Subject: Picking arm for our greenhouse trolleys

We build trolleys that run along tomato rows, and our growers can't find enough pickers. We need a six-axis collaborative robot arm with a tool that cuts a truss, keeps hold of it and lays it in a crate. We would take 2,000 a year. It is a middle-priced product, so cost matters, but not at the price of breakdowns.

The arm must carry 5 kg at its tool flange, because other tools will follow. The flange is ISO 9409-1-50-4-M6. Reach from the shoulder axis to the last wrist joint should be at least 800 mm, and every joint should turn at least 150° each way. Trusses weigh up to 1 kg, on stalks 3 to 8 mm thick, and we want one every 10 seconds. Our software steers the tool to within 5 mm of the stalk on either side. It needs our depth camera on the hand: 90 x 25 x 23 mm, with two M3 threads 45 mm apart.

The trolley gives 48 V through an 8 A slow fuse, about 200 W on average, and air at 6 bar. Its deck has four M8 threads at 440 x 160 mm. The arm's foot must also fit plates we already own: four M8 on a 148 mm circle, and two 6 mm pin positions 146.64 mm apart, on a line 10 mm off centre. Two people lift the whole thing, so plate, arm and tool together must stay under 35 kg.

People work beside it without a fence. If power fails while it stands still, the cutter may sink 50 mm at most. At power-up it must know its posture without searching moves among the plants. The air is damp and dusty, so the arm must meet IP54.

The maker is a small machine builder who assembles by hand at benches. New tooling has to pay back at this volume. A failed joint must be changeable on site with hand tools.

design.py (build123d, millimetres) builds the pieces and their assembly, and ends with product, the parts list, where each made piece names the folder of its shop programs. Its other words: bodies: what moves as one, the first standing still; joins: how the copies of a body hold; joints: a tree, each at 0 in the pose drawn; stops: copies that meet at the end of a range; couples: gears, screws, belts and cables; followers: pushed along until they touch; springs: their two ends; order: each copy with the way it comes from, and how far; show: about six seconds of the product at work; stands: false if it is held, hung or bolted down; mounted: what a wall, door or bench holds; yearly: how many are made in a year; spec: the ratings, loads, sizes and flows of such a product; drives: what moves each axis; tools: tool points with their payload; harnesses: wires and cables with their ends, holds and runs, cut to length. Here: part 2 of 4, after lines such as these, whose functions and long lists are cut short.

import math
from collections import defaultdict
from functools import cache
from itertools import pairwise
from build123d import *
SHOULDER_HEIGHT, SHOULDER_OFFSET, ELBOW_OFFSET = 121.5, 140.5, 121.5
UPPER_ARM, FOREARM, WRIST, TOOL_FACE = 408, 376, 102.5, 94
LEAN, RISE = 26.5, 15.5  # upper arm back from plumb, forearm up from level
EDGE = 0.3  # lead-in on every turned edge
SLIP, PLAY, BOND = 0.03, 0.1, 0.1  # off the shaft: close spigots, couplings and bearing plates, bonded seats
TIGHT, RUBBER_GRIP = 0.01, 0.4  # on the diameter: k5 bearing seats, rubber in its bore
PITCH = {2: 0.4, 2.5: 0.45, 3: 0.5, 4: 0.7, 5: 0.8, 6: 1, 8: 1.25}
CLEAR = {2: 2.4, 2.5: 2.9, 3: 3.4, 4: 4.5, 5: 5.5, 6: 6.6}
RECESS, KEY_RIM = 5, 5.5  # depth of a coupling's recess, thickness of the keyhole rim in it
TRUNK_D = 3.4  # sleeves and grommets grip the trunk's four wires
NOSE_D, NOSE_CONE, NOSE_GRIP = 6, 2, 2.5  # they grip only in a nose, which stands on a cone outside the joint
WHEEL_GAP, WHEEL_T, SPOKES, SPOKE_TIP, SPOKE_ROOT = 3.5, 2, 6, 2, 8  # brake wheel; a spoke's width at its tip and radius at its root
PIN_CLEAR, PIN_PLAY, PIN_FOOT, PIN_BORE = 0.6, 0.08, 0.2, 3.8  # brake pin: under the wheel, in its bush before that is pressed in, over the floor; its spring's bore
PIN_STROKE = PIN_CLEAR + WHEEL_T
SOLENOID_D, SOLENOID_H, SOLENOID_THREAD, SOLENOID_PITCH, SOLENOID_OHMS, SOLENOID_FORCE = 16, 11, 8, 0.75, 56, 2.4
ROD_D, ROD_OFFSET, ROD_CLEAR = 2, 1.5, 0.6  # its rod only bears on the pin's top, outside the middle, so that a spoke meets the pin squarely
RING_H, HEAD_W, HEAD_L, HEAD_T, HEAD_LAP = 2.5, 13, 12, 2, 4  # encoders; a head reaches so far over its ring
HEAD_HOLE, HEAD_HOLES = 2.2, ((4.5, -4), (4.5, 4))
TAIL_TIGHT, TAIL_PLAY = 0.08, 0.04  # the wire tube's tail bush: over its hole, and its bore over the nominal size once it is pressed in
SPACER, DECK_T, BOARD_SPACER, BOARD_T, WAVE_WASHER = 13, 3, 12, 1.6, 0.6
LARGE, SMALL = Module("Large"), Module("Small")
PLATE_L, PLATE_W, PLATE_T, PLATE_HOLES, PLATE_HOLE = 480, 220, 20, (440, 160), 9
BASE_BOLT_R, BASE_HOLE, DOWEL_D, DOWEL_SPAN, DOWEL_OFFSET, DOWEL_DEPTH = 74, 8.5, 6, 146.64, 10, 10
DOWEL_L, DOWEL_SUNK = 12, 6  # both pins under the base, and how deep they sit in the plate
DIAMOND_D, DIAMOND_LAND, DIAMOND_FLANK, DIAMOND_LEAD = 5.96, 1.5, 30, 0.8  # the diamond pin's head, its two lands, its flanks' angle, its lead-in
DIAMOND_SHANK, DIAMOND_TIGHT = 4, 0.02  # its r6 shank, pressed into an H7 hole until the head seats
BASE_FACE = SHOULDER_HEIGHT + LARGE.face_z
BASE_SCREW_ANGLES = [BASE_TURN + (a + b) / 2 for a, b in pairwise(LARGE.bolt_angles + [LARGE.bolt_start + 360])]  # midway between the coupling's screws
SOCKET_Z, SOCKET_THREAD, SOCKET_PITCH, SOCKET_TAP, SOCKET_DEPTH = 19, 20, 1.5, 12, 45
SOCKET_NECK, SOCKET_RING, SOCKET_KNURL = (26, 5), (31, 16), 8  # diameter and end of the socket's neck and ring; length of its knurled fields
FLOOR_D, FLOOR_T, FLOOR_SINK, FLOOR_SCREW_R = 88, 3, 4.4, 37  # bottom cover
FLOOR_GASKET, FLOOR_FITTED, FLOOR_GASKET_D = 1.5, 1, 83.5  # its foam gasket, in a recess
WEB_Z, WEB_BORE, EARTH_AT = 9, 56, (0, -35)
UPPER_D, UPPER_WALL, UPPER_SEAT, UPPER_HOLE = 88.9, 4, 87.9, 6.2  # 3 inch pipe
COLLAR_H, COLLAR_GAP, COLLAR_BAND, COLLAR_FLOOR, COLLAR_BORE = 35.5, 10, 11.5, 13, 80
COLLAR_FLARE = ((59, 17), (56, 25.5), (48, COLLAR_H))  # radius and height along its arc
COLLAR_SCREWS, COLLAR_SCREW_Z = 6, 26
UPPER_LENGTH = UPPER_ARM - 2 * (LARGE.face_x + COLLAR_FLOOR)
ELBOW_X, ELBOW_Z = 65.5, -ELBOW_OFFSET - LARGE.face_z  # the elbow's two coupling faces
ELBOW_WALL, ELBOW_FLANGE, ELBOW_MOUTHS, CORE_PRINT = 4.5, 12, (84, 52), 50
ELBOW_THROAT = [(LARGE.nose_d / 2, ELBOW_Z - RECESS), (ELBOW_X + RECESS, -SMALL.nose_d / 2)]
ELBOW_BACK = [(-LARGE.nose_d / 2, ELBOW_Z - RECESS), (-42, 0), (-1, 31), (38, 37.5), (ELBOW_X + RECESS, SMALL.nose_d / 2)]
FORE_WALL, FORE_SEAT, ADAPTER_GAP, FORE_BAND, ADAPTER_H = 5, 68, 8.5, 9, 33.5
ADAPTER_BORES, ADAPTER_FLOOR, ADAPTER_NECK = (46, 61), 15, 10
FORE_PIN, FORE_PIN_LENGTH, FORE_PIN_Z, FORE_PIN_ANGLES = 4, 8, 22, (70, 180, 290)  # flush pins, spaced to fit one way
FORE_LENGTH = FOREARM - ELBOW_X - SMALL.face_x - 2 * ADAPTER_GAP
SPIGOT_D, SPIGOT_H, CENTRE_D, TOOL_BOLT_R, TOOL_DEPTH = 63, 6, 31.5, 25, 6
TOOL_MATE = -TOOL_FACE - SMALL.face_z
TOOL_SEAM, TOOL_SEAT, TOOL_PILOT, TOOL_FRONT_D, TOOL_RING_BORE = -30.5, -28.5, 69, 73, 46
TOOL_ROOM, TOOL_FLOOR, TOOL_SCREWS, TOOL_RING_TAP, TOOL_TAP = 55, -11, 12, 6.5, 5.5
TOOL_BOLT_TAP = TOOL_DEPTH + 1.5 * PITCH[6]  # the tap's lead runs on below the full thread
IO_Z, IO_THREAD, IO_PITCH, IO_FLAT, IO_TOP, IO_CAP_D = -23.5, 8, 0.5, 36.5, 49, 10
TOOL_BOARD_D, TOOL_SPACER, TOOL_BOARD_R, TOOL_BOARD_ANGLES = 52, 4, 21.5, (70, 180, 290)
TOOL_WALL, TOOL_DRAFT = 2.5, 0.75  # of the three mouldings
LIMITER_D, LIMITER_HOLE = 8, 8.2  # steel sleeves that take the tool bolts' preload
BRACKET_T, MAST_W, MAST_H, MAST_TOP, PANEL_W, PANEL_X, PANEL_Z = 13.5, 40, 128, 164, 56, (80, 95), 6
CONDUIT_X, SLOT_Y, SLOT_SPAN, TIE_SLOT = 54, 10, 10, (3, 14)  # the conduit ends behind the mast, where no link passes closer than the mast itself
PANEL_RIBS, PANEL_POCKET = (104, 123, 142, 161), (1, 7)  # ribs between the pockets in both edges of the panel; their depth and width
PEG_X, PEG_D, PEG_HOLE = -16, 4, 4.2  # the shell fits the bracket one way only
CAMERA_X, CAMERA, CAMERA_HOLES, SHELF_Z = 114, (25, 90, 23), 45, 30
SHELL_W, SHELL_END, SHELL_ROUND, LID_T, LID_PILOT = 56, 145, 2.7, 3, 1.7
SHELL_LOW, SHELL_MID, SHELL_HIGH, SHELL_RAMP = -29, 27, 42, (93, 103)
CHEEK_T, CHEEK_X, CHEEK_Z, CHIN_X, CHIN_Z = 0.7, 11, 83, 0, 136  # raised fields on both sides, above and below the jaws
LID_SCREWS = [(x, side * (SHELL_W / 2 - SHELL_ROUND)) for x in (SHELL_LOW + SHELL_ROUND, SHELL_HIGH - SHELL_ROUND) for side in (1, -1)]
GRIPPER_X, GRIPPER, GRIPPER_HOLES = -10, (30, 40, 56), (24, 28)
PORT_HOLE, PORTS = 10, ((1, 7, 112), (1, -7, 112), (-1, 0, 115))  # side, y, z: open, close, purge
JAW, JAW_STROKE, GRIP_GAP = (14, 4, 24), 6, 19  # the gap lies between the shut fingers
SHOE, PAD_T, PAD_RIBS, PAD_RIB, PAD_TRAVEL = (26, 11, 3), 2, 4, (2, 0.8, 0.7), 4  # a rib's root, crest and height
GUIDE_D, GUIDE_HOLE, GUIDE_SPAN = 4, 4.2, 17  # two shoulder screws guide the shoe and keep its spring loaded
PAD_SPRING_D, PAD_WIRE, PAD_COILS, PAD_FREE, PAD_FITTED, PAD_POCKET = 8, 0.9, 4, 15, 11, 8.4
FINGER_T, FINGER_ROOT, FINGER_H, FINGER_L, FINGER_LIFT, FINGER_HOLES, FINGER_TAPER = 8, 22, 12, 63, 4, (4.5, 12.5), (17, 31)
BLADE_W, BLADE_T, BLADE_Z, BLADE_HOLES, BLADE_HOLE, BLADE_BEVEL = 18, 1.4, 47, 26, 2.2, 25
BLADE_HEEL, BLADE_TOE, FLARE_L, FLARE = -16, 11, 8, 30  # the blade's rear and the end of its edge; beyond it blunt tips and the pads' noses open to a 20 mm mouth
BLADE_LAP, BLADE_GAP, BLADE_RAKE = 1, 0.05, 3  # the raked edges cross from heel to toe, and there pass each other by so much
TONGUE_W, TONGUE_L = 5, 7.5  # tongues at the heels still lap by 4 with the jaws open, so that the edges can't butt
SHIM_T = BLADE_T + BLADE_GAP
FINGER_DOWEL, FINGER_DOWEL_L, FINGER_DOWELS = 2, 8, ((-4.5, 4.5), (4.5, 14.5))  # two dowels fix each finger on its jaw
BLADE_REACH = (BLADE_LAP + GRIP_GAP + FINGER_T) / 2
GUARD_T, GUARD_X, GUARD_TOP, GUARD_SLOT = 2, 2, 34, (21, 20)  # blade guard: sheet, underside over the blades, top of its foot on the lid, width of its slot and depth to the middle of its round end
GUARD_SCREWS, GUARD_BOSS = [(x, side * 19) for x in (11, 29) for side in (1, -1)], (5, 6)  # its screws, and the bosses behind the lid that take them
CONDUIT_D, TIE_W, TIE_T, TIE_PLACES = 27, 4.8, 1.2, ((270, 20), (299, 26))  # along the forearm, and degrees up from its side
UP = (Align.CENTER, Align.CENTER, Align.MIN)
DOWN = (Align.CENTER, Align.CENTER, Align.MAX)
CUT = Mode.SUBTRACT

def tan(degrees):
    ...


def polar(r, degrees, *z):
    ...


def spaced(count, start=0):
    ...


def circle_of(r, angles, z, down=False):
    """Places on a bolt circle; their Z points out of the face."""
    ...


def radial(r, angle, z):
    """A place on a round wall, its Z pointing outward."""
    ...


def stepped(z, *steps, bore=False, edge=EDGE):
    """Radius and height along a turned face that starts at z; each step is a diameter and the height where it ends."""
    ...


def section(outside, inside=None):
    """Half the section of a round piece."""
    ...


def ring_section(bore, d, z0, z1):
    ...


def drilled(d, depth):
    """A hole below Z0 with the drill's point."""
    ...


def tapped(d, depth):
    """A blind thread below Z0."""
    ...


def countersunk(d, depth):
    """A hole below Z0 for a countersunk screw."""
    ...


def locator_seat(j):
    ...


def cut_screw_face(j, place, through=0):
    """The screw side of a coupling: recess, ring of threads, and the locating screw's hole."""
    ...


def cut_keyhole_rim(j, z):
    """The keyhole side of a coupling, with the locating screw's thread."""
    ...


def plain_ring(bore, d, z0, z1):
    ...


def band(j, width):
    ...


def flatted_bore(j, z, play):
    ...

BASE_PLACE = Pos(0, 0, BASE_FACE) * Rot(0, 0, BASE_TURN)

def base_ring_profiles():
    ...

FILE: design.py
def make_base_ring():
    with BuildPart() as part:
        revolve(section(*base_ring_profiles()), Axis.Z)
        cut_screw_face(LARGE, BASE_PLACE, through=12)
        with Locations(circle_of(LARGE.bolt_r, BASE_SCREW_ANGLES, BASE_FACE)):
            add(countersunk(4, 12), mode=CUT)
    return part.part


def make_base_cover():
    with BuildPart() as part:
        Cylinder(FLOOR_D / 2, FLOOR_T, align=UP)
        with Locations(circle_of(FLOOR_SCREW_R, spaced(4, 45), FLOOR_T)):
            add(countersunk(3, FLOOR_T), mode=CUT)
    return part.part


def make_base_gasket():
    with BuildPart() as part:
        Cylinder(FLOOR_GASKET_D / 2, FLOOR_GASKET, align=UP)
        Hole(WEB_BORE / 2)
        with PolarLocations(FLOOR_SCREW_R, 4, 45):
            Hole(CLEAR[3] / 2)
    return part.part


def collar_profiles():
    """The outside up to the flare, and the bore."""
    j = LARGE
    outside = stepped(0, (j.pilot_d - PLAY, KEY_RIM), (j.hub_d, COLLAR_GAP), (j.pilot_d - PLAY, COLLAR_BAND), (j.nose_d, COLLAR_H))
    return outside[:-2] + [COLLAR_FLARE[0]], stepped(0, (COLLAR_BORE, COLLAR_FLOOR), (UPPER_SEAT + BOND, COLLAR_H), bore=True)


def make_collar():
    outside, inside = collar_profiles()
    with BuildPart() as part:
        with BuildSketch(Plane.XZ):
            with BuildLine():
                Polyline(COLLAR_FLARE[-1], *inside[::-1], *outside)
                ThreePointArc(*COLLAR_FLARE)
            make_face()
        revolve(axis=Axis.Z)
        cut_keyhole_rim(LARGE, 0)
        with Locations([radial(UPPER_D / 2 - 1, a, COLLAR_SCREW_Z) for a in spaced(COLLAR_SCREWS)]):
            Cylinder(6 / 2, 20, align=UP, mode=CUT)
    return part.part


def upper_tube_holes():
    inset = COLLAR_SCREW_Z - COLLAR_FLOOR
    return [radial(UPPER_D / 2, a, z) for z in (inset, UPPER_LENGTH - inset) for a in spaced(COLLAR_SCREWS)]


def upper_tube_profiles():
    seat = COLLAR_H - COLLAR_FLOOR + 0.5
    end = stepped(0, (UPPER_SEAT, seat))[:2] + [(UPPER_SEAT / 2, seat), (UPPER_D / 2, seat)]
    return end + [(r, UPPER_LENGTH - z) for r, z in end[::-1]], stepped(0, (UPPER_D - 2 * UPPER_WALL, UPPER_LENGTH), bore=True, edge=0)


def make_upper_arm_tube():
    with BuildPart() as part:
        revolve(Rot(0, 0, 30) * section(*upper_tube_profiles()), Axis.Z)
        with Locations(upper_tube_holes()):
            Cylinder(UPPER_HOLE / 2, 3 * UPPER_WALL, mode=CUT)
    return part.part


ELBOW_IN = Plane((0, 0, ELBOW_Z), (-1, 0, 0), (0, 0, -1)).location
ELBOW_OUT = Plane((ELBOW_X, 0, 0), (0, -1, 0), (1, 0, 0)).location


@cache
def elbow_body(wall):
    """Ovals fanned about the inside of the bend."""
    guides = [Edge.make_spline([(x, 0, z) for x, z in points], [(0, 0, 1), (1, 0, 0)]) for points in (ELBOW_THROAT, ELBOW_BACK)]
    ovals = []
    for t in (k / 10 for k in range(11)):
        inner, outer = (guide @ t for guide in guides)
        across, long = (inner - outer).normalized(), (inner - outer).length / 2 - wall
        half = (SMALL.nose_d + (LARGE.nose_d - SMALL.nose_d) * math.cos(t * math.pi / 2) ** 2) / 2 - wall
        spokes = [across * u * long + Vector(0, v * half, 0) for u, v in (polar(1, 15 * k) for k in range(1, 32))]
        ovals.append(Face(Wire([Edge.make_spline([(inner + outer) / 2 + spoke for spoke in spokes[k:k + 7]],
                                                 [spokes[i + 6] * math.radians(15) for i in (k, k + 6)],
                                                 parameters=list(range(7)), scale=False) for k in range(0, 24, 6)])))
    with BuildPart() as body:
        loft(ovals)
    return body.part


@cache
def elbow_room():
    """The cored hollow, with its mouths running on past both faces."""
    hollow = elbow_body(ELBOW_WALL)
    with BuildPart() as room:
        add(hollow)
        for place in (ELBOW_IN, ELBOW_OUT):
            split(bisect_by=Plane(place).offset(-ELBOW_FLANGE), keep=Keep.BOTTOM)
        for place, d in zip((ELBOW_IN, ELBOW_OUT), ELBOW_MOUTHS):
            with Locations(place * Pos(0, 0, -ELBOW_FLANGE - 1)):
                Cylinder(d / 2, CORE_PRINT, align=UP)
    return room.part


def make_elbow():
    skin, room = elbow_body(0), elbow_room()
    with BuildPart() as part:
        add(skin)
        add(room, mode=CUT)
        cut_screw_face(LARGE, ELBOW_IN)
        cut_screw_face(SMALL, ELBOW_OUT)
    return part.part


def adapter_profiles():
    return (stepped(0, (SMALL.pilot_d - PLAY, KEY_RIM), (SMALL.hub_d, ADAPTER_NECK), (FORE_SEAT - BOND, ADAPTER_H)),
            stepped(0, (ADAPTER_BORES[0], ADAPTER_FLOOR), (ADAPTER_BORES[1], ADAPTER_H), bore=True))


def adapter_pins():
    return [radial(SMALL.nose_d / 2, angle, FORE_PIN_Z) for angle in FORE_PIN_ANGLES]


def forearm_pins():
    """The holes at both ends of the tube, which set the wrist's first axis parallel to the elbow's."""
    ends = Pos(0, 0, -ADAPTER_GAP), Plane((0, 0, FORE_LENGTH + ADAPTER_GAP), (0, -1, 0), (0, 0, -1)).location
    return [end * pin for end in ends for pin in adapter_pins()]


def make_forearm_adapter():
    with BuildPart() as part:
        revolve(section(*adapter_profiles()), Axis.Z)
        cut_keyhole_rim(SMALL, 0)
        with Locations(adapter_pins()):
            Cylinder(FORE_PIN / 2, 2 * FORE_PIN_LENGTH, mode=CUT)
    return part.part


def forearm_profiles():
    lip, seat, length = FORE_BAND - ADAPTER_GAP, ADAPTER_H - ADAPTER_GAP, FORE_LENGTH
    return (stepped(0, (SMALL.pilot_d - PLAY, lip), (SMALL.nose_d, length - lip), (SMALL.pilot_d - PLAY, length), edge=0),
            stepped(0, (FORE_SEAT, seat), (SMALL.nose_d - 2 * FORE_WALL, length - seat), (FORE_SEAT, length), bore=True))


def make_forearm_tube():
    with BuildPart() as part:
        revolve(section(*forearm_profiles()), Axis.Z)
        with Locations(forearm_pins()):
            Cylinder(FORE_PIN / 2, 2 * FORE_PIN_LENGTH, mode=CUT)
    return part.part


def make_collar_band():
    return band(LARGE, COLLAR_BAND - RECESS)


def make_forearm_band():
    return band(SMALL, FORE_BAND - RECESS)


TOOL_PLACE = Plane((0, 0, TOOL_MATE), (0, -1, 0), (0, 0, -1)).location
IO_PLACE = radial(IO_FLAT, 0, IO_Z)


def tool_screws(z):
    return [TOOL_PLACE * at for at in circle_of(SMALL.bolt_r, spaced(TOOL_SCREWS, SMALL.bolt_pitch / 2), TOOL_MATE - z)]


def tool_ring_profiles():
    rim = TOOL_MATE - RECESS
    return (stepped(rim, (SMALL.nose_d, TOOL_SEAM - 0.1), (TOOL_PILOT - SLIP, TOOL_SEAT)),
            stepped(rim, (SMALL.pilot_d, TOOL_MATE), (TOOL_RING_BORE, TOOL_SEAT), bore=True))


def make_tool_ring():
    with BuildPart() as part:
        revolve(section(*tool_ring_profiles()), Axis.Z)
        cut_screw_face(SMALL, TOOL_PLACE, through=8)
        with Locations(tool_screws(TOOL_MATE)):
            add(countersunk(2.5, 8), mode=CUT)
    return part.part


def tool_body_profiles():
    rear, front = SMALL.nose_d / 2, TOOL_FRONT_D / 2
    outside = [(rear - EDGE, TOOL_SEAM), (rear, TOOL_SEAM + EDGE), (rear, IO_Z + 6), (front, -SPIGOT_H - 1), (front - 1, -SPIGOT_H),
               (SPIGOT_D / 2, -SPIGOT_H), (SPIGOT_D / 2, -0.5), (SPIGOT_D / 2 - 0.5, 0)]
    room = stepped(TOOL_SEAM, (TOOL_PILOT, TOOL_SEAT), (TOOL_ROOM, 0), bore=True)[:-2] + [(TOOL_ROOM / 2, TOOL_FLOOR), (0, TOOL_FLOOR)]
    centre = [(0, -TOOL_DEPTH), (CENTRE_D / 2, -TOOL_DEPTH), (CENTRE_D / 2, -EDGE), (CENTRE_D / 2 + EDGE, 0)]
    return outside, room + centre


def make_tool_flange():
    with BuildPart() as part:
        revolve(section(*tool_body_profiles()), Axis.Z)
        # ISO 9409-1-50-4-M6
        with Locations(circle_of(TOOL_BOLT_R, spaced(4, 45), 0)):
            add(tapped(6, TOOL_BOLT_TAP), mode=CUT)
        with Locations((TOOL_BOLT_R, 0)):
            Cylinder(DOWEL_D / 2, TOOL_DEPTH, align=DOWN, mode=CUT)
            add(drilled(DOWEL_D - 0.2, TOOL_DEPTH + 1), mode=CUT)
        with Locations(tool_screws(TOOL_SEAT)):
            add(tapped(2.5, TOOL_RING_TAP), mode=CUT)
        with Locations(circle_of(TOOL_BOARD_R, TOOL_BOARD_ANGLES, TOOL_FLOOR, down=True)):
            add(tapped(2.5, TOOL_TAP), mode=CUT)
        with Locations(IO_PLACE):
            Cylinder(IO_CAP_D / 2, 3, align=UP, mode=CUT)
            Cylinder(IO_THREAD / 2, 12, align=DOWN, mode=CUT)
    return part.part


def make_tool_board():
    with BuildPart() as part:
        Cylinder(TOOL_BOARD_D / 2, BOARD_T, align=UP)
        with Locations(circle_of(TOOL_BOARD_R, TOOL_BOARD_ANGLES, 0)):
            Hole(2.7 / 2)
    return part.part


# ================================================================ picking tool
def bracket_trays(inset):
    """Plan and depth of the trays that make up the bracket: disc, mast, camera's seat, upper panel."""
    def oblong(x0, x1, y0, y1):
        return Pos((x0 + x1) / 2, (y0 + y1) / 2) * RectangleRounded(x1 - x0 - 2 * inset, y1 - y0 - 2 * inset, 4 - inset)

    panel = (-PANEL_W / 2, PANEL_W / 2)
    return [(Circle(SPIGOT_D / 2 - inset), BRACKET_T), (oblong(10, PANEL_X[1], -MAST_W / 2, MAST_W / 2), BRACKET_T),
            (oblong(PANEL_X[0], MAST_H, *panel), BRACKET_T), (oblong(PANEL_X[1], MAST_TOP, *panel), PANEL_Z),
            (oblong(PANEL_X[1], MAST_TOP, *panel), -PANEL_Z)]


def panel_pockets():
    """Middle and length of each pocket along the panel's edge."""
    return [((x0 + x1) / 2, x1 - x0 - TOOL_WALL) for x0, x1 in zip(PANEL_RIBS, PANEL_RIBS[1:])]


def make_tool_bracket():
    trays, hollows, shelf, lean = bracket_trays(0), bracket_trays(TOOL_WALL), CAMERA_X - CAMERA[0] / 2 - 0.3, BRACKET_T * tan(TOOL_DRAFT)
    with BuildPart() as part:
        for plan, depth in trays:
            extrude(plan if depth > 0 else -plan.face(), abs(depth), taper=TOOL_DRAFT)
        for plan, depth in hollows:
            extrude(Pos(0, 0, TOOL_WALL) * plan if depth > 0 else -plan.face(), BRACKET_T, taper=-TOOL_DRAFT, mode=CUT)
        # Spigot into the tool flange's recess
        r = CENTRE_D / 2 - 0.1
        revolve(section([(r - 0.5, -3), (r - 0.05, -2.5), (r, 0)], [(r - 1.6, -3), (r - 1.7, 0)]), Axis.Z)
        # The camera's shelf, on two gussets
        with BuildSketch(Plane.XY.offset(TOOL_WALL)):
            with Locations((shelf, 0)):
                Rectangle(TOOL_WALL, PANEL_W - 1, align=(Align.MAX, Align.CENTER))
                with GridLocations(0, PANEL_W - 1 - TOOL_WALL, 1, 2):
                    Rectangle(16, TOOL_WALL, align=(Align.MAX, Align.CENTER))
        extrude(amount=SHELF_Z - TOOL_WALL, taper=TOOL_DRAFT)
        # Slots for the conduit's tie
        with Locations((CONDUIT_X, SLOT_Y)), GridLocations(SLOT_SPAN, 0, 2, 1):
            Box(*TIE_SLOT, TOOL_WALL, align=UP, mode=CUT)
        for d, places in ((LIMITER_HOLE, circle_of(TOOL_BOLT_R, spaced(4, 45), 0)), (CLEAR[3], [(CAMERA_X, side * CAMERA_HOLES / 2) for side in (1, -1)])):
            with Locations(places):
                Cone(d / 2 + 1.8, d / 2 + 1.8 - lean, BRACKET_T, align=UP)
                Cone(d / 2, d / 2 + lean, BRACKET_T, align=UP, mode=CUT)
        with Locations((TOOL_BOLT_R, 0)):
            Hole(DOWEL_D / 2 + 0.1)
        # Peg for the shell
        r, top = PEG_D / 2, BRACKET_T + TOOL_WALL + 0.5
        revolve(Pos(PEG_X, 0) * section([(r + lean, TOOL_WALL), (r - 0.05, top - 0.5), (r - 0.5, top)]), Axis((PEG_X, 0, 0), (0, 0, 1)))
        for x, length in panel_pockets():
            with Locations((x, 0)), GridLocations(0, PANEL_W, 1, 2):
                Box(length, 2 * PANEL_POCKET[0], PANEL_POCKET[1], mode=CUT)
    return part.part


def shell_outline(inset, high, z):
    """The shell's section at a height, narrowed by the draft toward its foot."""
    inset += (SHELL_END - z) * tan(TOOL_DRAFT)
    return SHELL_LOW + inset, high - inset, SHELL_W / 2 - inset


def shell_body(inset, start, corner):
    sections = []
    for high, z in ((SHELL_MID, start), (SHELL_MID, SHELL_RAMP[0] + inset / 2), (SHELL_HIGH, SHELL_RAMP[1] + inset / 2), (SHELL_HIGH, SHELL_END)):
        x0, x1, y = shell_outline(inset, high, z)
        sections.append(Pos((x0 + x1) / 2, 0, z) * RectangleRounded(x1 - x0, 2 * y, corner))
    return sections


def shell_columns():
    """Foot and head of the columns in the corners that take the lid's screws."""
    columns = []
    for end, z in enumerate((BRACKET_T + 1, SHELL_RAMP[1] + 0.2)):
        for side in (1, -1):
            corners = [(shell_outline(SHELL_ROUND + 0.2, SHELL_HIGH, h), h) for h in (z, SHELL_END)]
            columns.append([Pos(corner[end], side * corner[2], h) * Circle(SHELL_ROUND - 0.3) for corner, h in corners])
    return columns


def shell_fields():
    """Sections of the raised fields on both sides; the cheek grows out of the wall, the chin starts with a step, and both run on to the mouth."""
    def strip(side, x0, x1, z, proud):
        y = shell_outline(0, SHELL_HIGH, z)[2]
        return Pos((x0 + x1) / 2, side * (y + (proud - 1) / 2), z) * Rectangle(x1 - x0 - (SHELL_W - 2 * y), 1 + proud)

    low, mid, high = SHELL_LOW + SHELL_ROUND + 1, SHELL_MID - SHELL_ROUND - 1, SHELL_HIGH - SHELL_ROUND - 1
    cheek = [(CHEEK_X, mid, CHEEK_Z, -0.1), (CHEEK_X, mid, SHELL_RAMP[0], CHEEK_T), (CHEEK_X, high, SHELL_RAMP[1], CHEEK_T), (CHEEK_X, high, SHELL_END, CHEEK_T)]
    chin = [(low, CHIN_X, CHIN_Z, CHEEK_T), (low, CHIN_X, SHELL_END, CHEEK_T)]
    return [[strip(side, *row) for row in rows] for side in (1, -1) for rows in (cheek, chin)]


def port_place(side, y, z):
    return Plane((GRIPPER_X + side * GRIPPER[0] / 2, y, z), (0, 0, 1), (side, 0, 0)).location


@cache
def shell_moulding():
    outside, inside, columns = shell_body(0, BRACKET_T, SHELL_ROUND), shell_body(TOOL_WALL, BRACKET_T + TOOL_WALL, 0.8), shell_columns()
    fields = shell_fields()
    with BuildPart() as moulding:
        loft(outside, ruled=True)
        loft(inside, ruled=True, mode=CUT)
        for sections in columns + fields:
            loft(sections, ruled=True)
        with Locations([(x, y, SHELL_END) for x, y in LID_SCREWS]):
            Cylinder(LID_PILOT / 2, 7.5, align=DOWN, mode=CUT)
    return moulding.part


def make_tool_shell():
    moulding = shell_moulding()
    with BuildPart() as part:
        add(moulding)
        with Locations(circle_of(TOOL_BOLT_R, spaced(4, 45), BRACKET_T)):
            Cylinder(LIMITER_HOLE / 2, TOOL_WALL, align=UP, mode=CUT)
        with Locations((PEG_X, 0, BRACKET_T)):
            Cylinder(PEG_HOLE / 2, TOOL_WALL, align=UP, mode=CUT)
        with Locations([port_place(*port) for port in PORTS]):
            Cylinder(PORT_HOLE / 2, 50, align=UP, mode=CUT)
    return part.part


def make_tool_lid():
    with BuildPart() as part:
        with BuildSketch():
            with Locations(((SHELL_LOW + SHELL_HIGH) / 2, 0)):
                RectangleRounded(SHELL_HIGH - SHELL_LOW, SHELL_W, SHELL_ROUND)
            with Locations(LID_SCREWS):
                Circle(CLEAR[2] / 2, mode=CUT)
            with Locations((GRIPPER_X, 0)):
                RectangleRounded(JAW[0] + 2, GRIP_GAP + 2 * JAW_STROKE + 2, 1, mode=CUT)
                with GridLocations(*GRIPPER_HOLES, 2, 2):
                    Circle(CLEAR[3] / 2, mode=CUT)
        extrude(amount=LID_T)
        d, high = GUARD_BOSS
        with Locations(GUARD_SCREWS):
            Cone(d / 2 - high * tan(TOOL_DRAFT), d / 2, high, align=DOWN)
            Hole(LID_PILOT / 2)
    return part.part


def finger_outline():
    half = [(FINGER_ROOT / 2, 0), (FINGER_ROOT / 2, FINGER_TAPER[0]), (FINGER_H / 2, FINGER_TAPER[1]), (FINGER_H / 2, FINGER_L)]
    return half + [(-x, z) for x, z in half[::-1]]


PAD_SEAT = Plane((0, 0, BLADE_Z), (0, 0, 1), (0, -1, 0)).location  # on the finger's inner face: X toward the tip, Z toward the stalk
GUIDES = GridLocations(GUIDE_SPAN, 0, 2, 1).locations
DOWEL_SEATS = [Pos(x, 0, z) * Rot(90, 0, 0) for x, z in FINGER_DOWELS]  # between finger and jaw, Z toward the jaw


def make_finger():
    """Lies along Z, with its inner face at Y0."""
    with BuildPart() as part:
        with BuildSketch(Plane.XZ):
            Polygon(*finger_outline(), align=None)
            with Locations([(0, z) for z in FINGER_HOLES]):
                Circle(CLEAR[3] / 2, mode=CUT)
        extrude(amount=-FINGER_T)
        with Locations([Pos(0, FINGER_T / 2, BLADE_Z + side * BLADE_HOLES / 2) * Rot(0, 90, 0) for side in (1, -1)]):
            Hole(2 / 2)
        with Locations(DOWEL_SEATS):
            Hole(FINGER_DOWEL / 2)
        with Locations([PAD_SEAT * at for at in GUIDES]):
            Hole(GUIDE_HOLE / 2)
        with Locations(PAD_SEAT):
            Cylinder(PAD_POCKET / 2, PAD_FITTED - PAD_TRAVEL, align=DOWN, mode=CUT)
    return part.part


BLADE_EDGE = Pos(BLADE_TOE, 0) * Rot(0, 0, BLADE_RAKE)  # at the toe, X along the edge

EDGE_L = BLADE_TOE - BLADE_HEEL - TONGUE_W


def blade_outline():
    tip, (x, y, _) = BLADE_TOE + FLARE_L, (BLADE_EDGE * Pos(-EDGE_L, 0)).position
    tongue = [(BLADE_HEEL, -TONGUE_L), (x + (TONGUE_L + y) * tan(BLADE_RAKE), -TONGUE_L), (x, y)]
    with BuildSketch() as sketch:
        Polygon(*tongue, (BLADE_TOE, 0), (tip, FLARE_L * tan(FLARE)), (tip, BLADE_W), (BLADE_HEEL, BLADE_W), align=None)
        fillet([v for v in sketch.vertices() if abs(v.Y) > 2], 1)
        with Locations((0, BLADE_REACH)), GridLocations(BLADE_HOLES, 0, 2, 1):
            Circle(BLADE_HOLE / 2, mode=CUT)
    return sketch.sketch


def make_blade():
    """Its edge lies in the flat side, Z0, and shears past its twin's, flat side to flat side. The bevel ends at the tongue."""
    outline = blade_outline()
    with BuildPart() as part:
        extrude(outline, BLADE_T)
        with BuildSketch(Plane(BLADE_EDGE * Plane.YZ.offset(-EDGE_L).location)):
            Polygon((0, 0), (BLADE_T / tan(BLADE_BEVEL), BLADE_T), (0, BLADE_T), align=None)
        extrude(amount=EDGE_L + FLARE_L, mode=CUT)
    return part.part


def make_blade_shim():
    """Ground in steps of 0.02, to 0.3 each side of this one, and picked to set the blades' gap once both fingers are dowelled and tight."""
    with BuildPart() as part:
        Box(-2 * BLADE_HEEL, FINGER_T, SHIM_T, align=UP)
        with GridLocations(BLADE_HOLES, 0, 2, 1):
            Hole(BLADE_HOLE / 2)
    return part.part


def make_blade_guard():
    """Its foot lies on the lid, from Z0, and its plate close over the blades; the slot leaves their mouth open.
    Their edges lie bare in the slot. The plate ends behind their blunt tips, so that it passes the upper arm when the hand folds back."""
    x, (width, depth), front = GUARD_X, GUARD_SLOT, FINGER_LIFT + BLADE_Z + BLADE_TOE + 2
    outline = section([(GUARD_TOP, 0), (GUARD_TOP, GUARD_T), (x + GUARD_T, GUARD_T), (x + GUARD_T, front)], [(x, 0), (x, front)])
    for corner, bend in ((0, 2 * GUARD_T), (GUARD_T, GUARD_T)):
        outline = outline.fillet_2d(bend, outline.vertices().sort_by_distance((x + corner, 0, corner))[:1])
    with BuildPart() as part:
        extrude(Pos(0, SHELL_W / 2) * outline, SHELL_W, dir=(0, -1, 0))
        with Locations(Pos(x, 0, front - depth) * Rot(0, 90, 0)):
            Cylinder(width / 2, 4 * GUARD_T, mode=CUT)
            Box(front, width, 4 * GUARD_T, align=(Align.MAX, Align.CENTER, Align.CENTER), mode=CUT)
        fillet(part.edges().filter_by(Axis.X).group_by(Axis.Z)[-1], SHELL_ROUND)
        fillet(part.edges().filter_by(Axis.Z).group_by(Axis.X)[-1], SHELL_ROUND)
        # Windows for the heads of the gripper's upper screws
        with Locations((GRIPPER_X + GRIPPER_HOLES[0] / 2, 0)), GridLocations(0, GRIPPER_HOLES[1], 1, 2):
            Box(7, 7, 9, mode=CUT)
        with Locations(GUARD_SCREWS):
            Hole(CLEAR[2] / 2)
    return part.part


def make_pad_shoe():
    with BuildPart() as part:
        Box(*SHOE, align=UP)
        with Locations(GUIDES):
            Hole(3 / 2)
    return part.part


def make_finger_pad():
    """Its ribs lie across the hanging stalk, and its nose slopes down over the shoe's end."""
    (length, width, back), (root, crest, high) = SHOE, PAD_RIB
    face, tip = back + PAD_T, BLADE_TOE + FLARE_L
    with BuildPart() as part:
        with BuildSketch(Plane.YZ.offset(-length / 2)):
            Rectangle(width, face - high, align=(Align.CENTER, Align.MIN))
            with Locations((0, face - high)), GridLocations(width / PAD_RIBS, 0, PAD_RIBS, 1):
                Polygon((-root / 2, 0), (root / 2, 0), (crest / 2, high), (-crest / 2, high), align=None)
        extrude(amount=length / 2 + tip)
        split(bisect_by=Plane((BLADE_TOE, 0, face), z_dir=(tan(FLARE), 0, 1)), keep=Keep.BOTTOM)
        Box(*SHOE, align=UP, mode=CUT)
    return part.part


def make_pad_spring():
    return plain_ring(PAD_SPRING_D - 2 * PAD_WIRE, PAD_SPRING_D, 0, PAD_FITTED)


# ================================================================ bought pieces
# Head diameter (across flats on a hexagon), head height, key
HEADS = {"ISO4762": {2: (3.8, 2, 1.5), 3: (5.5, 3, 2.5), 4: (7, 4, 3), 6: (10, 6, 5)}, "ISO7380": {8: (14, 4.4, 5)},
         "ISO4017": {3: (5.5, 2, 0), 4: (7, 2.8, 0)}, "ISO10642": {2.5: (5.6, 0, 1.5), 3: (6.72, 0, 2), 4: (8.96, 0, 2.5)},
         "ISO7045": {2: (4, 1.6, 0), 2.5: (5, 2.1, 0), 4: (8, 3.1, 0)}, "TAPPING": {2.2: (4.2, 1.8, 0)}, "ISO4026": {2.5: (2.5, 0, 1.3), 6: (6, 0, 3)}}


def screw(kind, d, length):
    head, high, key = HEADS[kind][d]
    r, shank = head / 2, [(0.38 * d, -length), (d / 2, 0.12 * d - length)]
    crown = {"ISO4762": [(d / 2, 0), (r, 0), (r, 0.9 * high), (0.9 * r, high)], "ISO10642": [(d / 2, d / 2 - r), (r, 0)],
             "ISO4017": [(d / 2, 0)], "ISO4026": [(d / 2, 0)]}.get(kind, [(d / 2, 0), (r, 0), (r, 0.4 * high), (0.58 * r, high)])
    with BuildPart() as part:
        revolve(section(shank + crown), Axis.Z)
        if kind == "ISO4017":
            with BuildSketch():
                RegularPolygon(r, 6, major_radius=False)
            extrude(amount=high)
        else:
            with BuildSketch(Plane.XY.offset(high)):
                if key:
                    RegularPolygon(key / 2, 6, major_radius=False)
                else:
                    Rectangle(d, d / 4)
                    Rectangle(d / 4, d)
            extrude(amount=-0.44 * d, mode=CUT)
    return part.part


def coupling_screw(j):
    """A hexagon screw with its captive washer, which bears at Z0."""
    bolt = screw("ISO4017", j.bolt, j.bolt_length)
    with BuildPart() as part:
        Cylinder(j.washer_d / 2, j.washer_t, rotation=(0, 0, 30), align=UP)
        with Locations((0, 0, j.washer_t)):
            add(bolt)
    return part.part


GUIDE_L = FINGER_T + PAD_TRAVEL


def shoulder_screw():
    """Its shoulder bears at Z0."""
    top = GUIDE_L + 3
    with BuildPart() as part:
        revolve(section(stepped(-SHOE[2], (3, 0), (GUIDE_D, GUIDE_L), (7, top), edge=0.1)), Axis.Z)
        with BuildSketch(Plane.XY.offset(top)):
            RegularPolygon(1, 6, major_radius=False)
        extrude(amount=-2, mode=CUT)
    return part.part


def grooved_pin():
    with BuildPart() as part:
        revolve(section(stepped(-FORE_PIN_LENGTH, (FORE_PIN, 0))), Axis.Z)
    return part.part


def diamond_pin():
    """Its head seats at Z0, and meets its hole only with two lands, which face along X."""
    height, land = DOWEL_L - DOWEL_SUNK, DIAMOND_LAND / 2
    waist = land + math.sqrt((DIAMOND_D / 2) ** 2 - land ** 2) * tan(DIAMOND_FLANK)
    tip = waist / tan(DIAMOND_FLANK)
    with BuildPart() as part:
        Cylinder(DIAMOND_D / 2, height, align=UP)
        chamfer(part.edges().sort_by(Axis.Z)[-1], DIAMOND_LEAD)
        with BuildSketch():
            Polygon((tip, 0), (0, waist), (-tip, 0), (0, -waist))
        extrude(amount=height, mode=Mode.INTERSECT)
        Cylinder((DIAMOND_SHANK + DIAMOND_TIGHT) / 2, DOWEL_SUNK, align=DOWN)
        chamfer(part.edges().sort_by(Axis.Z)[0], EDGE)
    return part.part


def standoff(d, flats, length, stud, depth):
    with BuildPart() as part:
        with BuildSketch():
            RegularPolygon(flats / 2, 6, major_radius=False, rotation=30)
        extrude(amount=length)
        Cylinder(d / 2, stud, align=DOWN)
        with Locations((0, 0, length)):
            Cylinder(d / 2, depth, align=DOWN, mode=CUT)
    return part.part


def raceway(j, play):
    """The crossed rollers' path, a V pointing outward between the two rings."""
    r, middle, half = j.race_d / 2 + play, (j.race_z + j.brim_z) / 2 + 1.5, j.size(3.2, 2.5)
    return [(r, middle - half), (r + half, middle), (r, middle + half)]


def bearing_outer(j):
    r, front = j.race_d / 2, j.race_z + 0.5
    bore = [(r + 2, front), (r + 2, front + 2.5), (r + 0.04, front + 2.5), *raceway(j, 0.04), (r + 0.04, j.brim_z)]
    with BuildPart() as part:
        revolve(section(stepped(front, (j.gear_d - SLIP, j.brim_z)), bore), Axis.Z)
        with Locations(circle_of(j.gear_r, j.gear_angles, front)):
            Hole(CLEAR[j.bolt] / 2)
    return part.part


def bearing_inner(j):
    r, back = j.race_d / 2, j.brim_z - 0.5
    with BuildPart() as part:
        revolve(section([(r, j.race_z), *raceway(j, 0), (r, back)], stepped(j.race_z, (j.flex_d + 2, back), bore=True)), Axis.Z)
        with Locations(circle_of(j.out_r, j.out_angles, j.race_z)):
            Cylinder(j.bolt / 2, 2.75 * j.bolt, align=UP, mode=CUT)
    return part.part


def circular_spline(j):
    with BuildPart() as part:
        revolve(section(stepped(j.spline_z, (j.spline_d - SLIP, j.race_z)), stepped(j.spline_z, (j.flex_d + 0.2, j.race_z), bore=True)), Axis.Z)
        with Locations(circle_of(j.out_r, j.out_angles, j.race_z)):
            Hole(CLEAR[j.bolt] / 2)
    return part.part


def flexspline(j):
    r, brim, rim, front, web, wall = j.flex_d / 2, j.race_d / 2 + 1, j.gear_d / 2 - 0.1, j.spline_z + 0.5, j.brim_z + 1, 0.6
    with BuildPart() as part:
        revolve(section([(r, front), (r, web), (brim, web), (brim, j.brim_z), (rim, j.brim_z), (rim, j.plate_z)],
                        [(r - wall, front), (r - wall, web + wall), (brim, web + wall), (brim, j.plate_z)]), Axis.Z)
        with Locations(circle_of(j.gear_r, j.gear_angles, j.plate_z)):
            Hole(CLEAR[j.bolt] / 2)
    return part.part


def wave_generator(j):
    with BuildPart() as part:
        revolve(section(stepped(j.cam_front, (j.flex_d - 1.3, j.race_z), (j.shaft_d + 6, j.cam_z))), Axis.Z)
        extrude(flatted_bore(j, j.cam_front, 0.05), j.cam_z - j.cam_front, mode=CUT)
        revolve(section(stepped(j.cam_front, (j.tube_seal_d, j.cam_front + j.tube_seal_w), (j.tube_d, j.cam_z), bore=True)), Axis.Z, mode=CUT)
    return part.part


def stator(j):
    """Twelve teeth in the stack, and the potted end windings."""
    bore = j.rotor_d + 1
    with BuildPart() as part:
        revolve(ring_section(bore, j.stator_d - 0.04, j.stack_z, j.stack_end), Axis.Z)
        with Locations(circle_of(bore / 2, spaced(12, 15), j.stack_z)):
            Box(4, 2, j.stack_end - j.stack_z, align=UP, mode=CUT)
        revolve(ring_section(bore + 2, j.spigot_d - 1.5, j.stack_z - j.winding, j.stack_end + j.winding), Axis.Z)
    return part.part


def rotor(j):
    """Ten magnets on a steel hub."""
    with BuildPart() as part:
        revolve(ring_section(j.rotor_seat, j.rotor_d, j.stack_z, j.stack_end), Axis.Z)
        with Locations(circle_of(j.rotor_d / 2, spaced(10, 18), j.stack_z)):
            Box(4, 1, j.stack_end - j.stack_z, align=UP, mode=CUT)
    return part.part


def lip_seal(bore, d, width):
    """Its lip is drawn free, a little under the shaft's size."""
    r, out = bore / 2 - 0.3, d / 2
    with BuildPart() as part:
        revolve(section([(out, 0), (out, width)], [(r + 0.8, 0), (r, 0.3 * width), (r, 0.5 * width), (r + 0.8, width)]), Axis.Z)
    return part.part


def o_ring(j):
    """It hugs its groove's inner wall."""
    with BuildPart() as part:
        Torus((j.o_ring_bore + j.cord) / 2, j.cord / 2)
    return part.part


def round_piece(bore, z, *steps):
    with BuildPart() as part:
        revolve(section(stepped(z, *steps, edge=0), [(bore / 2, z), (bore / 2, steps[-1][1])]), Axis.Z)
    return part.part


def ball_groove(j, play, inset):
    r, middle = j.ball_race / 2 + play, j.ball_w / 2
    return [(r, inset), (r, middle - 0.6), (r - 0.5, middle), (r, middle + 0.6), (r, j.ball_w - inset)]


def ball_inner(j):
    with BuildPart() as part:
        revolve(section(ball_groove(j, 0, 0), stepped(0, (j.shaft_d, j.ball_w), bore=True)), Axis.Z)
    return part.part


def ball_outer(j):
    """The outer ring with its balls and shields, which lie below its faces."""
    land = j.ball_d / 2 - 2
    bore = [(land, 0), (land, 0.3), *ball_groove(j, 0.04, 0.3), (land, j.ball_w - 0.3), (land, j.ball_w)]
    with BuildPart() as part:
        revolve(section(stepped(0, (j.ball_d, j.ball_w)), bore), Axis.Z)
    return part.part


def disc_spring(j):
    """The nested discs, as fitted."""
    thick, r, bore = j.cones * j.cone_t, j.cone_d / 2, j.cone_bore / 2
    with BuildPart() as part:
        revolve(section([(bore + 0.6, 0), (r, j.cone_fitted - thick), (r, j.cone_fitted)], [(bore, 0), (bore, thick), (r - 0.6, j.cone_fitted)]), Axis.Z)
    return part.part


def tail_bush(j):
    """Its flange lies captive under the joint encoder's hub. It has its free sizes: pressing it in closes the bore by the interference."""
    return round_piece(j.tube_d + TAIL_PLAY + TAIL_TIGHT, 0, (j.tube_d + 2 + TAIL_TIGHT, DECK_T), (j.size(24, 15), DECK_T + 1))


def strain_relief(hole, z, *stem):
    """The stem lies in a hole below Z0 and leaves the wires free; the nose above it grips them."""
    top, bore = NOSE_CONE + NOSE_GRIP, hole / 2 - 1
    outside = stepped(z, *stem, (hole + 3, 0.8), edge=0) + [(NOSE_D / 2, NOSE_CONE + 1), (NOSE_D / 2, top)]
    with BuildPart() as part:
        revolve(section(outside, [(bore, z), (bore, 0), (TRUNK_D / 2, NOSE_CONE), (TRUNK_D / 2, top)]), Axis.Z)
    return part.part


def wire_sleeve(j):
    return strain_relief(j.tube_bore, -6, (j.tube_bore + RUBBER_GRIP, 0))


def grommet(j, panel):
    """Its lip snaps out behind a panel of that thickness."""
    return strain_relief(j.board_hole, -panel - 1, (j.board_hole + 1.4, -panel), (j.board_hole + RUBBER_GRIP, 0))


PLUNGER_Z, PLUNGER_D, PLUNGER_H = 1.5, 7, 6  # armature inside the solenoid


def solenoid():
    with BuildPart() as part:
        Cylinder(SOLENOID_D / 2, SOLENOID_H, align=UP)
        Cylinder(SOLENOID_THREAD / 2, DECK_T, align=DOWN)
        Hole(ROD_D / 2 + 0.05)
        with Locations((0, 0, PLUNGER_Z)):
            Cylinder(PLUNGER_D / 2 + 0.05, PLUNGER_H + PIN_STROKE, align=UP, mode=CUT)
    return part.part


ROD_END = WHEEL_GAP - PIN_CLEAR - SPACER - DECK_T


def head_plate(thickness):
    """An encoder's head, or its shim. Its origin lies over the ring's rim; X points outward."""
    with BuildPart() as part:
        with Locations((HEAD_L / 2 - HEAD_LAP, 0)):
            Box(HEAD_L, HEAD_W, thickness, align=UP)
        with Locations(*HEAD_HOLES):
            Hole(HEAD_HOLE / 2)
    return part.part


def connector(thread, length, d, high, pins, bore):
    """A round panel socket, its mouth toward Z."""
    with BuildPart() as part:
        revolve(section(stepped(-length, (thread, 0), *zip(d, high))), Axis.Z)
        with Locations((0, 0, high[-1])):
            Cylinder(bore / 2, 4, align=DOWN, mode=CUT)
        with Locations(circle_of(0.3 * bore, spaced(pins), high[-1] - 4)):
            Cylinder(bore / 20, 3, align=UP)
    return part.part


def knurled_socket():
    """The supply socket; its ring has six knurled fields."""
    socket = connector(SOCKET_THREAD, 9, *zip(SOCKET_NECK, SOCKET_RING), 6, 21)
    with BuildPart() as part:
        add(socket)
        with Locations(circle_of(SOCKET_RING[0] / 2, [field + 7 * k for field in spaced(6, 30) for k in range(-2, 3)], SOCKET_NECK[1])):
            Box(0.9, 0.9, SOCKET_KNURL, rotation=(0, 0, 45), align=UP, mode=CUT)
    return part.part


def socket_cap():
    high = IO_TOP - IO_FLAT - 2
    with BuildPart() as part:
        revolve(section(stepped(0, (IO_CAP_D, high), edge=0.6)), Axis.Z)
        with Locations(circle_of(IO_CAP_D / 2, spaced(18, 10), 0)):
            Box(0.5, 0.5, high, rotation=(0, 0, 45), align=UP, mode=CUT)
        Cylinder(IO_THREAD / 2, high - 2, align=UP, mode=CUT)
    return part.part


JAW_FOOT = 8  # T-foot of a jaw in the gripper's guide


def gripper():
    reach = GRIP_GAP / 2 + JAW_STROKE
    with BuildPart() as part:
        with Locations((GRIPPER_X, 0, SHELL_END)):
            Box(*GRIPPER, align=DOWN)
        with Locations([(GRIPPER_X, side * (reach - (JAW[1] + JAW_STROKE) / 2), SHELL_END - JAW_FOOT - 0.05) for side in (1, -1)]):
            Box(JAW[0] + 0.1, JAW[1] + JAW_STROKE, JAW_FOOT + 1, align=UP, mode=CUT)
            Box(JAW[0] + 4.1, JAW[1] + JAW_STROKE, JAW_FOOT / 2 + 0.1, align=UP, mode=CUT)
        with Locations((GRIPPER_X, 0, SHELL_END)), GridLocations(*GRIPPER_HOLES, 2, 2):
            Cylinder(3 / 2, 8, align=DOWN, mode=CUT)
        with Locations([port_place(*port) for port in PORTS]):
            Cylinder(5 / 2, 6, align=DOWN, mode=CUT)
    return part.part


def jaw():
    """In the finger's coordinates."""
    with BuildPart() as part:
        with Locations((0, -JAW[1] / 2, -LID_T - FINGER_LIFT - JAW_FOOT)):
            Box(JAW[0], JAW[1], JAW[2] + JAW_FOOT, align=UP)
            Box(JAW[0] + 4, JAW[1], JAW_FOOT / 2, align=UP)
        with Locations([Pos(0, 0, z) * Rot(90, 0, 0) for z in FINGER_HOLES]):
            Hole(3 / 2)
        with Locations(DOWEL_SEATS):
            Hole(FINGER_DOWEL / 2)
    return part.part


def camera():
    high, wide, deep = CAMERA
    with BuildPart() as part:
        with BuildSketch():
            SlotOverall(wide, high, rotation=90)
        extrude(amount=deep)
        fillet(part.edges().group_by(Axis.Z)[-1], 2)
        with Locations([(0, y, deep) for y in (-30, -15, 8, 30)]):
            Cylinder(4, 1, mode=CUT)
        with GridLocations(0, CAMERA_HOLES, 1, 2):
            Cylinder(3 / 2, 8, align=UP, mode=CUT)
    return part.part


CLIP_SIZE, CLIP_Z = 7, 8  # the trunk's clips, and how far they lie inside a link's end


def trunk_clip(bore):
    """Its adhesive foot lies on the wall of that bore, toward X."""
    with BuildPart() as part:
        with BuildSketch():
            with Locations(((bore - CLIP_SIZE) / 2, 0)):
                Rectangle(CLIP_SIZE, CLIP_SIZE)
                Circle(TRUNK_D / 2, mode=CUT)
                Rectangle(CLIP_SIZE, TRUNK_D / 2, align=(Align.MAX, Align.CENTER), mode=CUT)
            Circle(bore / 2, mode=Mode.INTERSECT)
        extrude(amount=CLIP_SIZE / 2, both=True)
    return part.part


TIE_SPAN = (SMALL.nose_d + CONDUIT_D) / 2 + 0.3


def conduit_tie():
    """A cable tie round the forearm and the conduit, which lies toward X."""
    with BuildPart() as part:
        with BuildSketch():
            for more, mode in ((TIE_T, Mode.ADD), (0, CUT)):
                arm, conduit = SMALL.nose_d / 2 + more, CONDUIT_D / 2 + more
                angle = math.degrees(math.acos((arm - conduit) / TIE_SPAN))
                (x0, y0), (x1, y1) = polar(arm, angle), polar(conduit, angle)
                with BuildLine(mode=Mode.PRIVATE) as loop:
                    ThreePointArc((x0, y0), (-arm, 0), (x0, -y0))
                    Line((x0, -y0), (TIE_SPAN + x1, -y1))
                    ThreePointArc((TIE_SPAN + x1, -y1), (TIE_SPAN + conduit, 0), (TIE_SPAN + x1, y1))
                    Line((TIE_SPAN + x1, y1), (x0, y0))
                make_face(loop.edges(), mode=mode)
            with Locations((TIE_SPAN + CONDUIT_D / 2 + 3, 0)):
                Rectangle(5, 7)
        extrude(amount=TIE_W / 2, both=True)
    return part.part


# ================================================================ where the joints lie
X, Y, Z = Vector(1, 0, 0), Vector(0, 1, 0), Vector(0, 0, 1)
UPPER_WAY, FORE_WAY = Z.rotate(Axis.Y, -LEAN), X.rotate(Axis.Y, -RISE)
FOOT = Pos(0, 0, PLATE_T)
AT_1 = Z * (PLATE_T + SHOULDER_HEIGHT)
AT_2 = AT_1 + Y * SHOULDER_OFFSET
AT_3 = AT_2 + UPPER_WAY * UPPER_ARM
AT_4 = AT_3 - Y * ELBOW_OFFSET + FORE_WAY * FOREARM
AT_5 = AT_4 + Y * WRIST
AT_6 = AT_5 + Z * WRIST
J1, J2, J3, J4, J5, J6 = (Plane(at, branch, rear).location for at, branch, rear in (
    (AT_1, Y, Z), (AT_2, UPPER_WAY, Y), (AT_3, -UPPER_WAY, Y), (AT_4, -FORE_WAY, -Y), (AT_5, -Y, -Z), (AT_6, -Z, -X)))
ELBOW = Plane(AT_3 - Y * ELBOW_OFFSET, FORE_WAY, -Y).location
TOOL = Plane(AT_6 + X * TOOL_FACE, Z, X).location
FLIP = Rot(180, 0, 0)

# ================================================================ parts list
PIECES, PLACES, SCREWS = {}, defaultdict(list), {}
BODIES = defaultdict(list, base=[])
JOINS, JOINTS, COUPLES, DRIVES, STOPS, SPRINGS, FOLLOWERS, ORDER = [], [], [], [], [], [], [], []
ORANGE, BLACK, ALUMINIUM = "#f28c1e paint", "#26272a anodised", "aluminium 6061-T6"


def made(name, material, finish, **more):
    PIECES[name] = {"folder": name.lower().replace(" ", "_"), "material": material, "finish": finish, **more}
    return name


def bought(name, what, material, finish, grams, **more):
    PIECES[name] = {"bought": what, "material": material, "finish": finish, "grams": grams, **more}
    return name


def standard(name, what, **more):
    PIECES[name] = {"bought": what, **more}
    return name


def fastener(name, kind, d, length, finish="blackened steel"):
    SCREWS[name] = (kind, d, length)
    return standard(name, f"{kind} {'' if kind == 'TAPPING' else 'M'}{d}x{length}", finish=finish)


def thread(male, d, place, depth, pitch=None):
    """A thread that runs from a place down its Z."""
    return {"male": male, "d": d, "pitch": pitch or PITCH[d], "from": point(place), "to": point(place, 0, 0, -depth)}


def point(place, *at):
    return [round(v, 4) for v in (place * Pos(*at or (0, 0, 0))).position]


def way(place, *along):
    return [round(v, 6) for v in (place * Pos(*along or (0, 0, 1))).position - place.position]


def put(name, body, frame, places=(Location(),)):
    """Copies of a piece on a body; gives their names."""
    names = []
    for place in [places] if isinstance(places, Location) else places:
        PLACES[name].append(frame * place)
        names.append(f"{name}-{len(PLACES[name])}")
    BODIES[body] += names
    return names


def step(names, place=None, side=1, travel=60):
    """A step of the order: the copies come along the Z of a place."""
    return {"put": names} if place is None else {"put": names, "from": way(place, 0, 0, side), "travel": travel}


def group(name, *steps):
    ORDER.append({"group": name, "steps": list(steps)})
    return ["@" + name]


def join(first, second, how):
    JOINS.extend([a, second[0], how] for a in first)


def hexagon_post(name, d, flats, length, stud, depth):
    POSTS[name] = (d, flats, length, stud, depth)
    return bought(name, f"hexagon standoff M{d} x {length}, male-female", "brass C360", "nickel", round(flats ** 2 * length / 150, 1),
                  threads=[thread(True, d, Location(), stud), thread(False, d, Pos(0, 0, length), depth)])


def clip_in(name, link, body, end):
    """A clip for the trunk in a link's end, on the side of the next module's cap."""
    clip = put(bought(name, f"self-adhesive cable clip for {TRUNK_D} mm", "PA6", "white plastic", 0.3), body, end, Pos(0, 0, CLIP_Z))
    join(clip, link, "glue")
    return clip


POSTS = {}


class Coupling:
    """Hexagon screws that stand in a face, the twist that catches them in their keyholes, and the locating screw."""

    def __init__(c, j, place, body):
        c.j, c.place = j, place
        what = f"hexagon screw with captive hardened washer, ISO 10644, M{j.bolt} x {j.bolt_length}, class 10.9"
        bolt = bought(f"{j.name} coupling screw", what, "bolt steel 23MnB4", "blackened steel", j.size(2.3, 1),
                      threads=[thread(True, j.bolt, Location(), j.bolt_length - j.washer_t)])
        c.bolts = put(bolt, body, place, circle_of(j.bolt_r, j.bolt_angles, KEY_RIM))
        c.side = place * locator_seat(j)
        c.locator = put(fastener("Locating screw", "ISO4762", 3, 6), body, c.side)

    def screws_in(c):
        return step(c.bolts, c.place, 1, 20)

    def close(c, names, screw_side):
        """The piece that comes carries the screws, or else the keyholes."""
        side = 1 if screw_side else -1
        turn = {"at": point(c.place), "axis": way(c.place), "angle": side * c.j.twist}
        return [{**step(names, c.place, -side, 30), "turn": turn}, step(c.locator, c.side, 1, 10)]
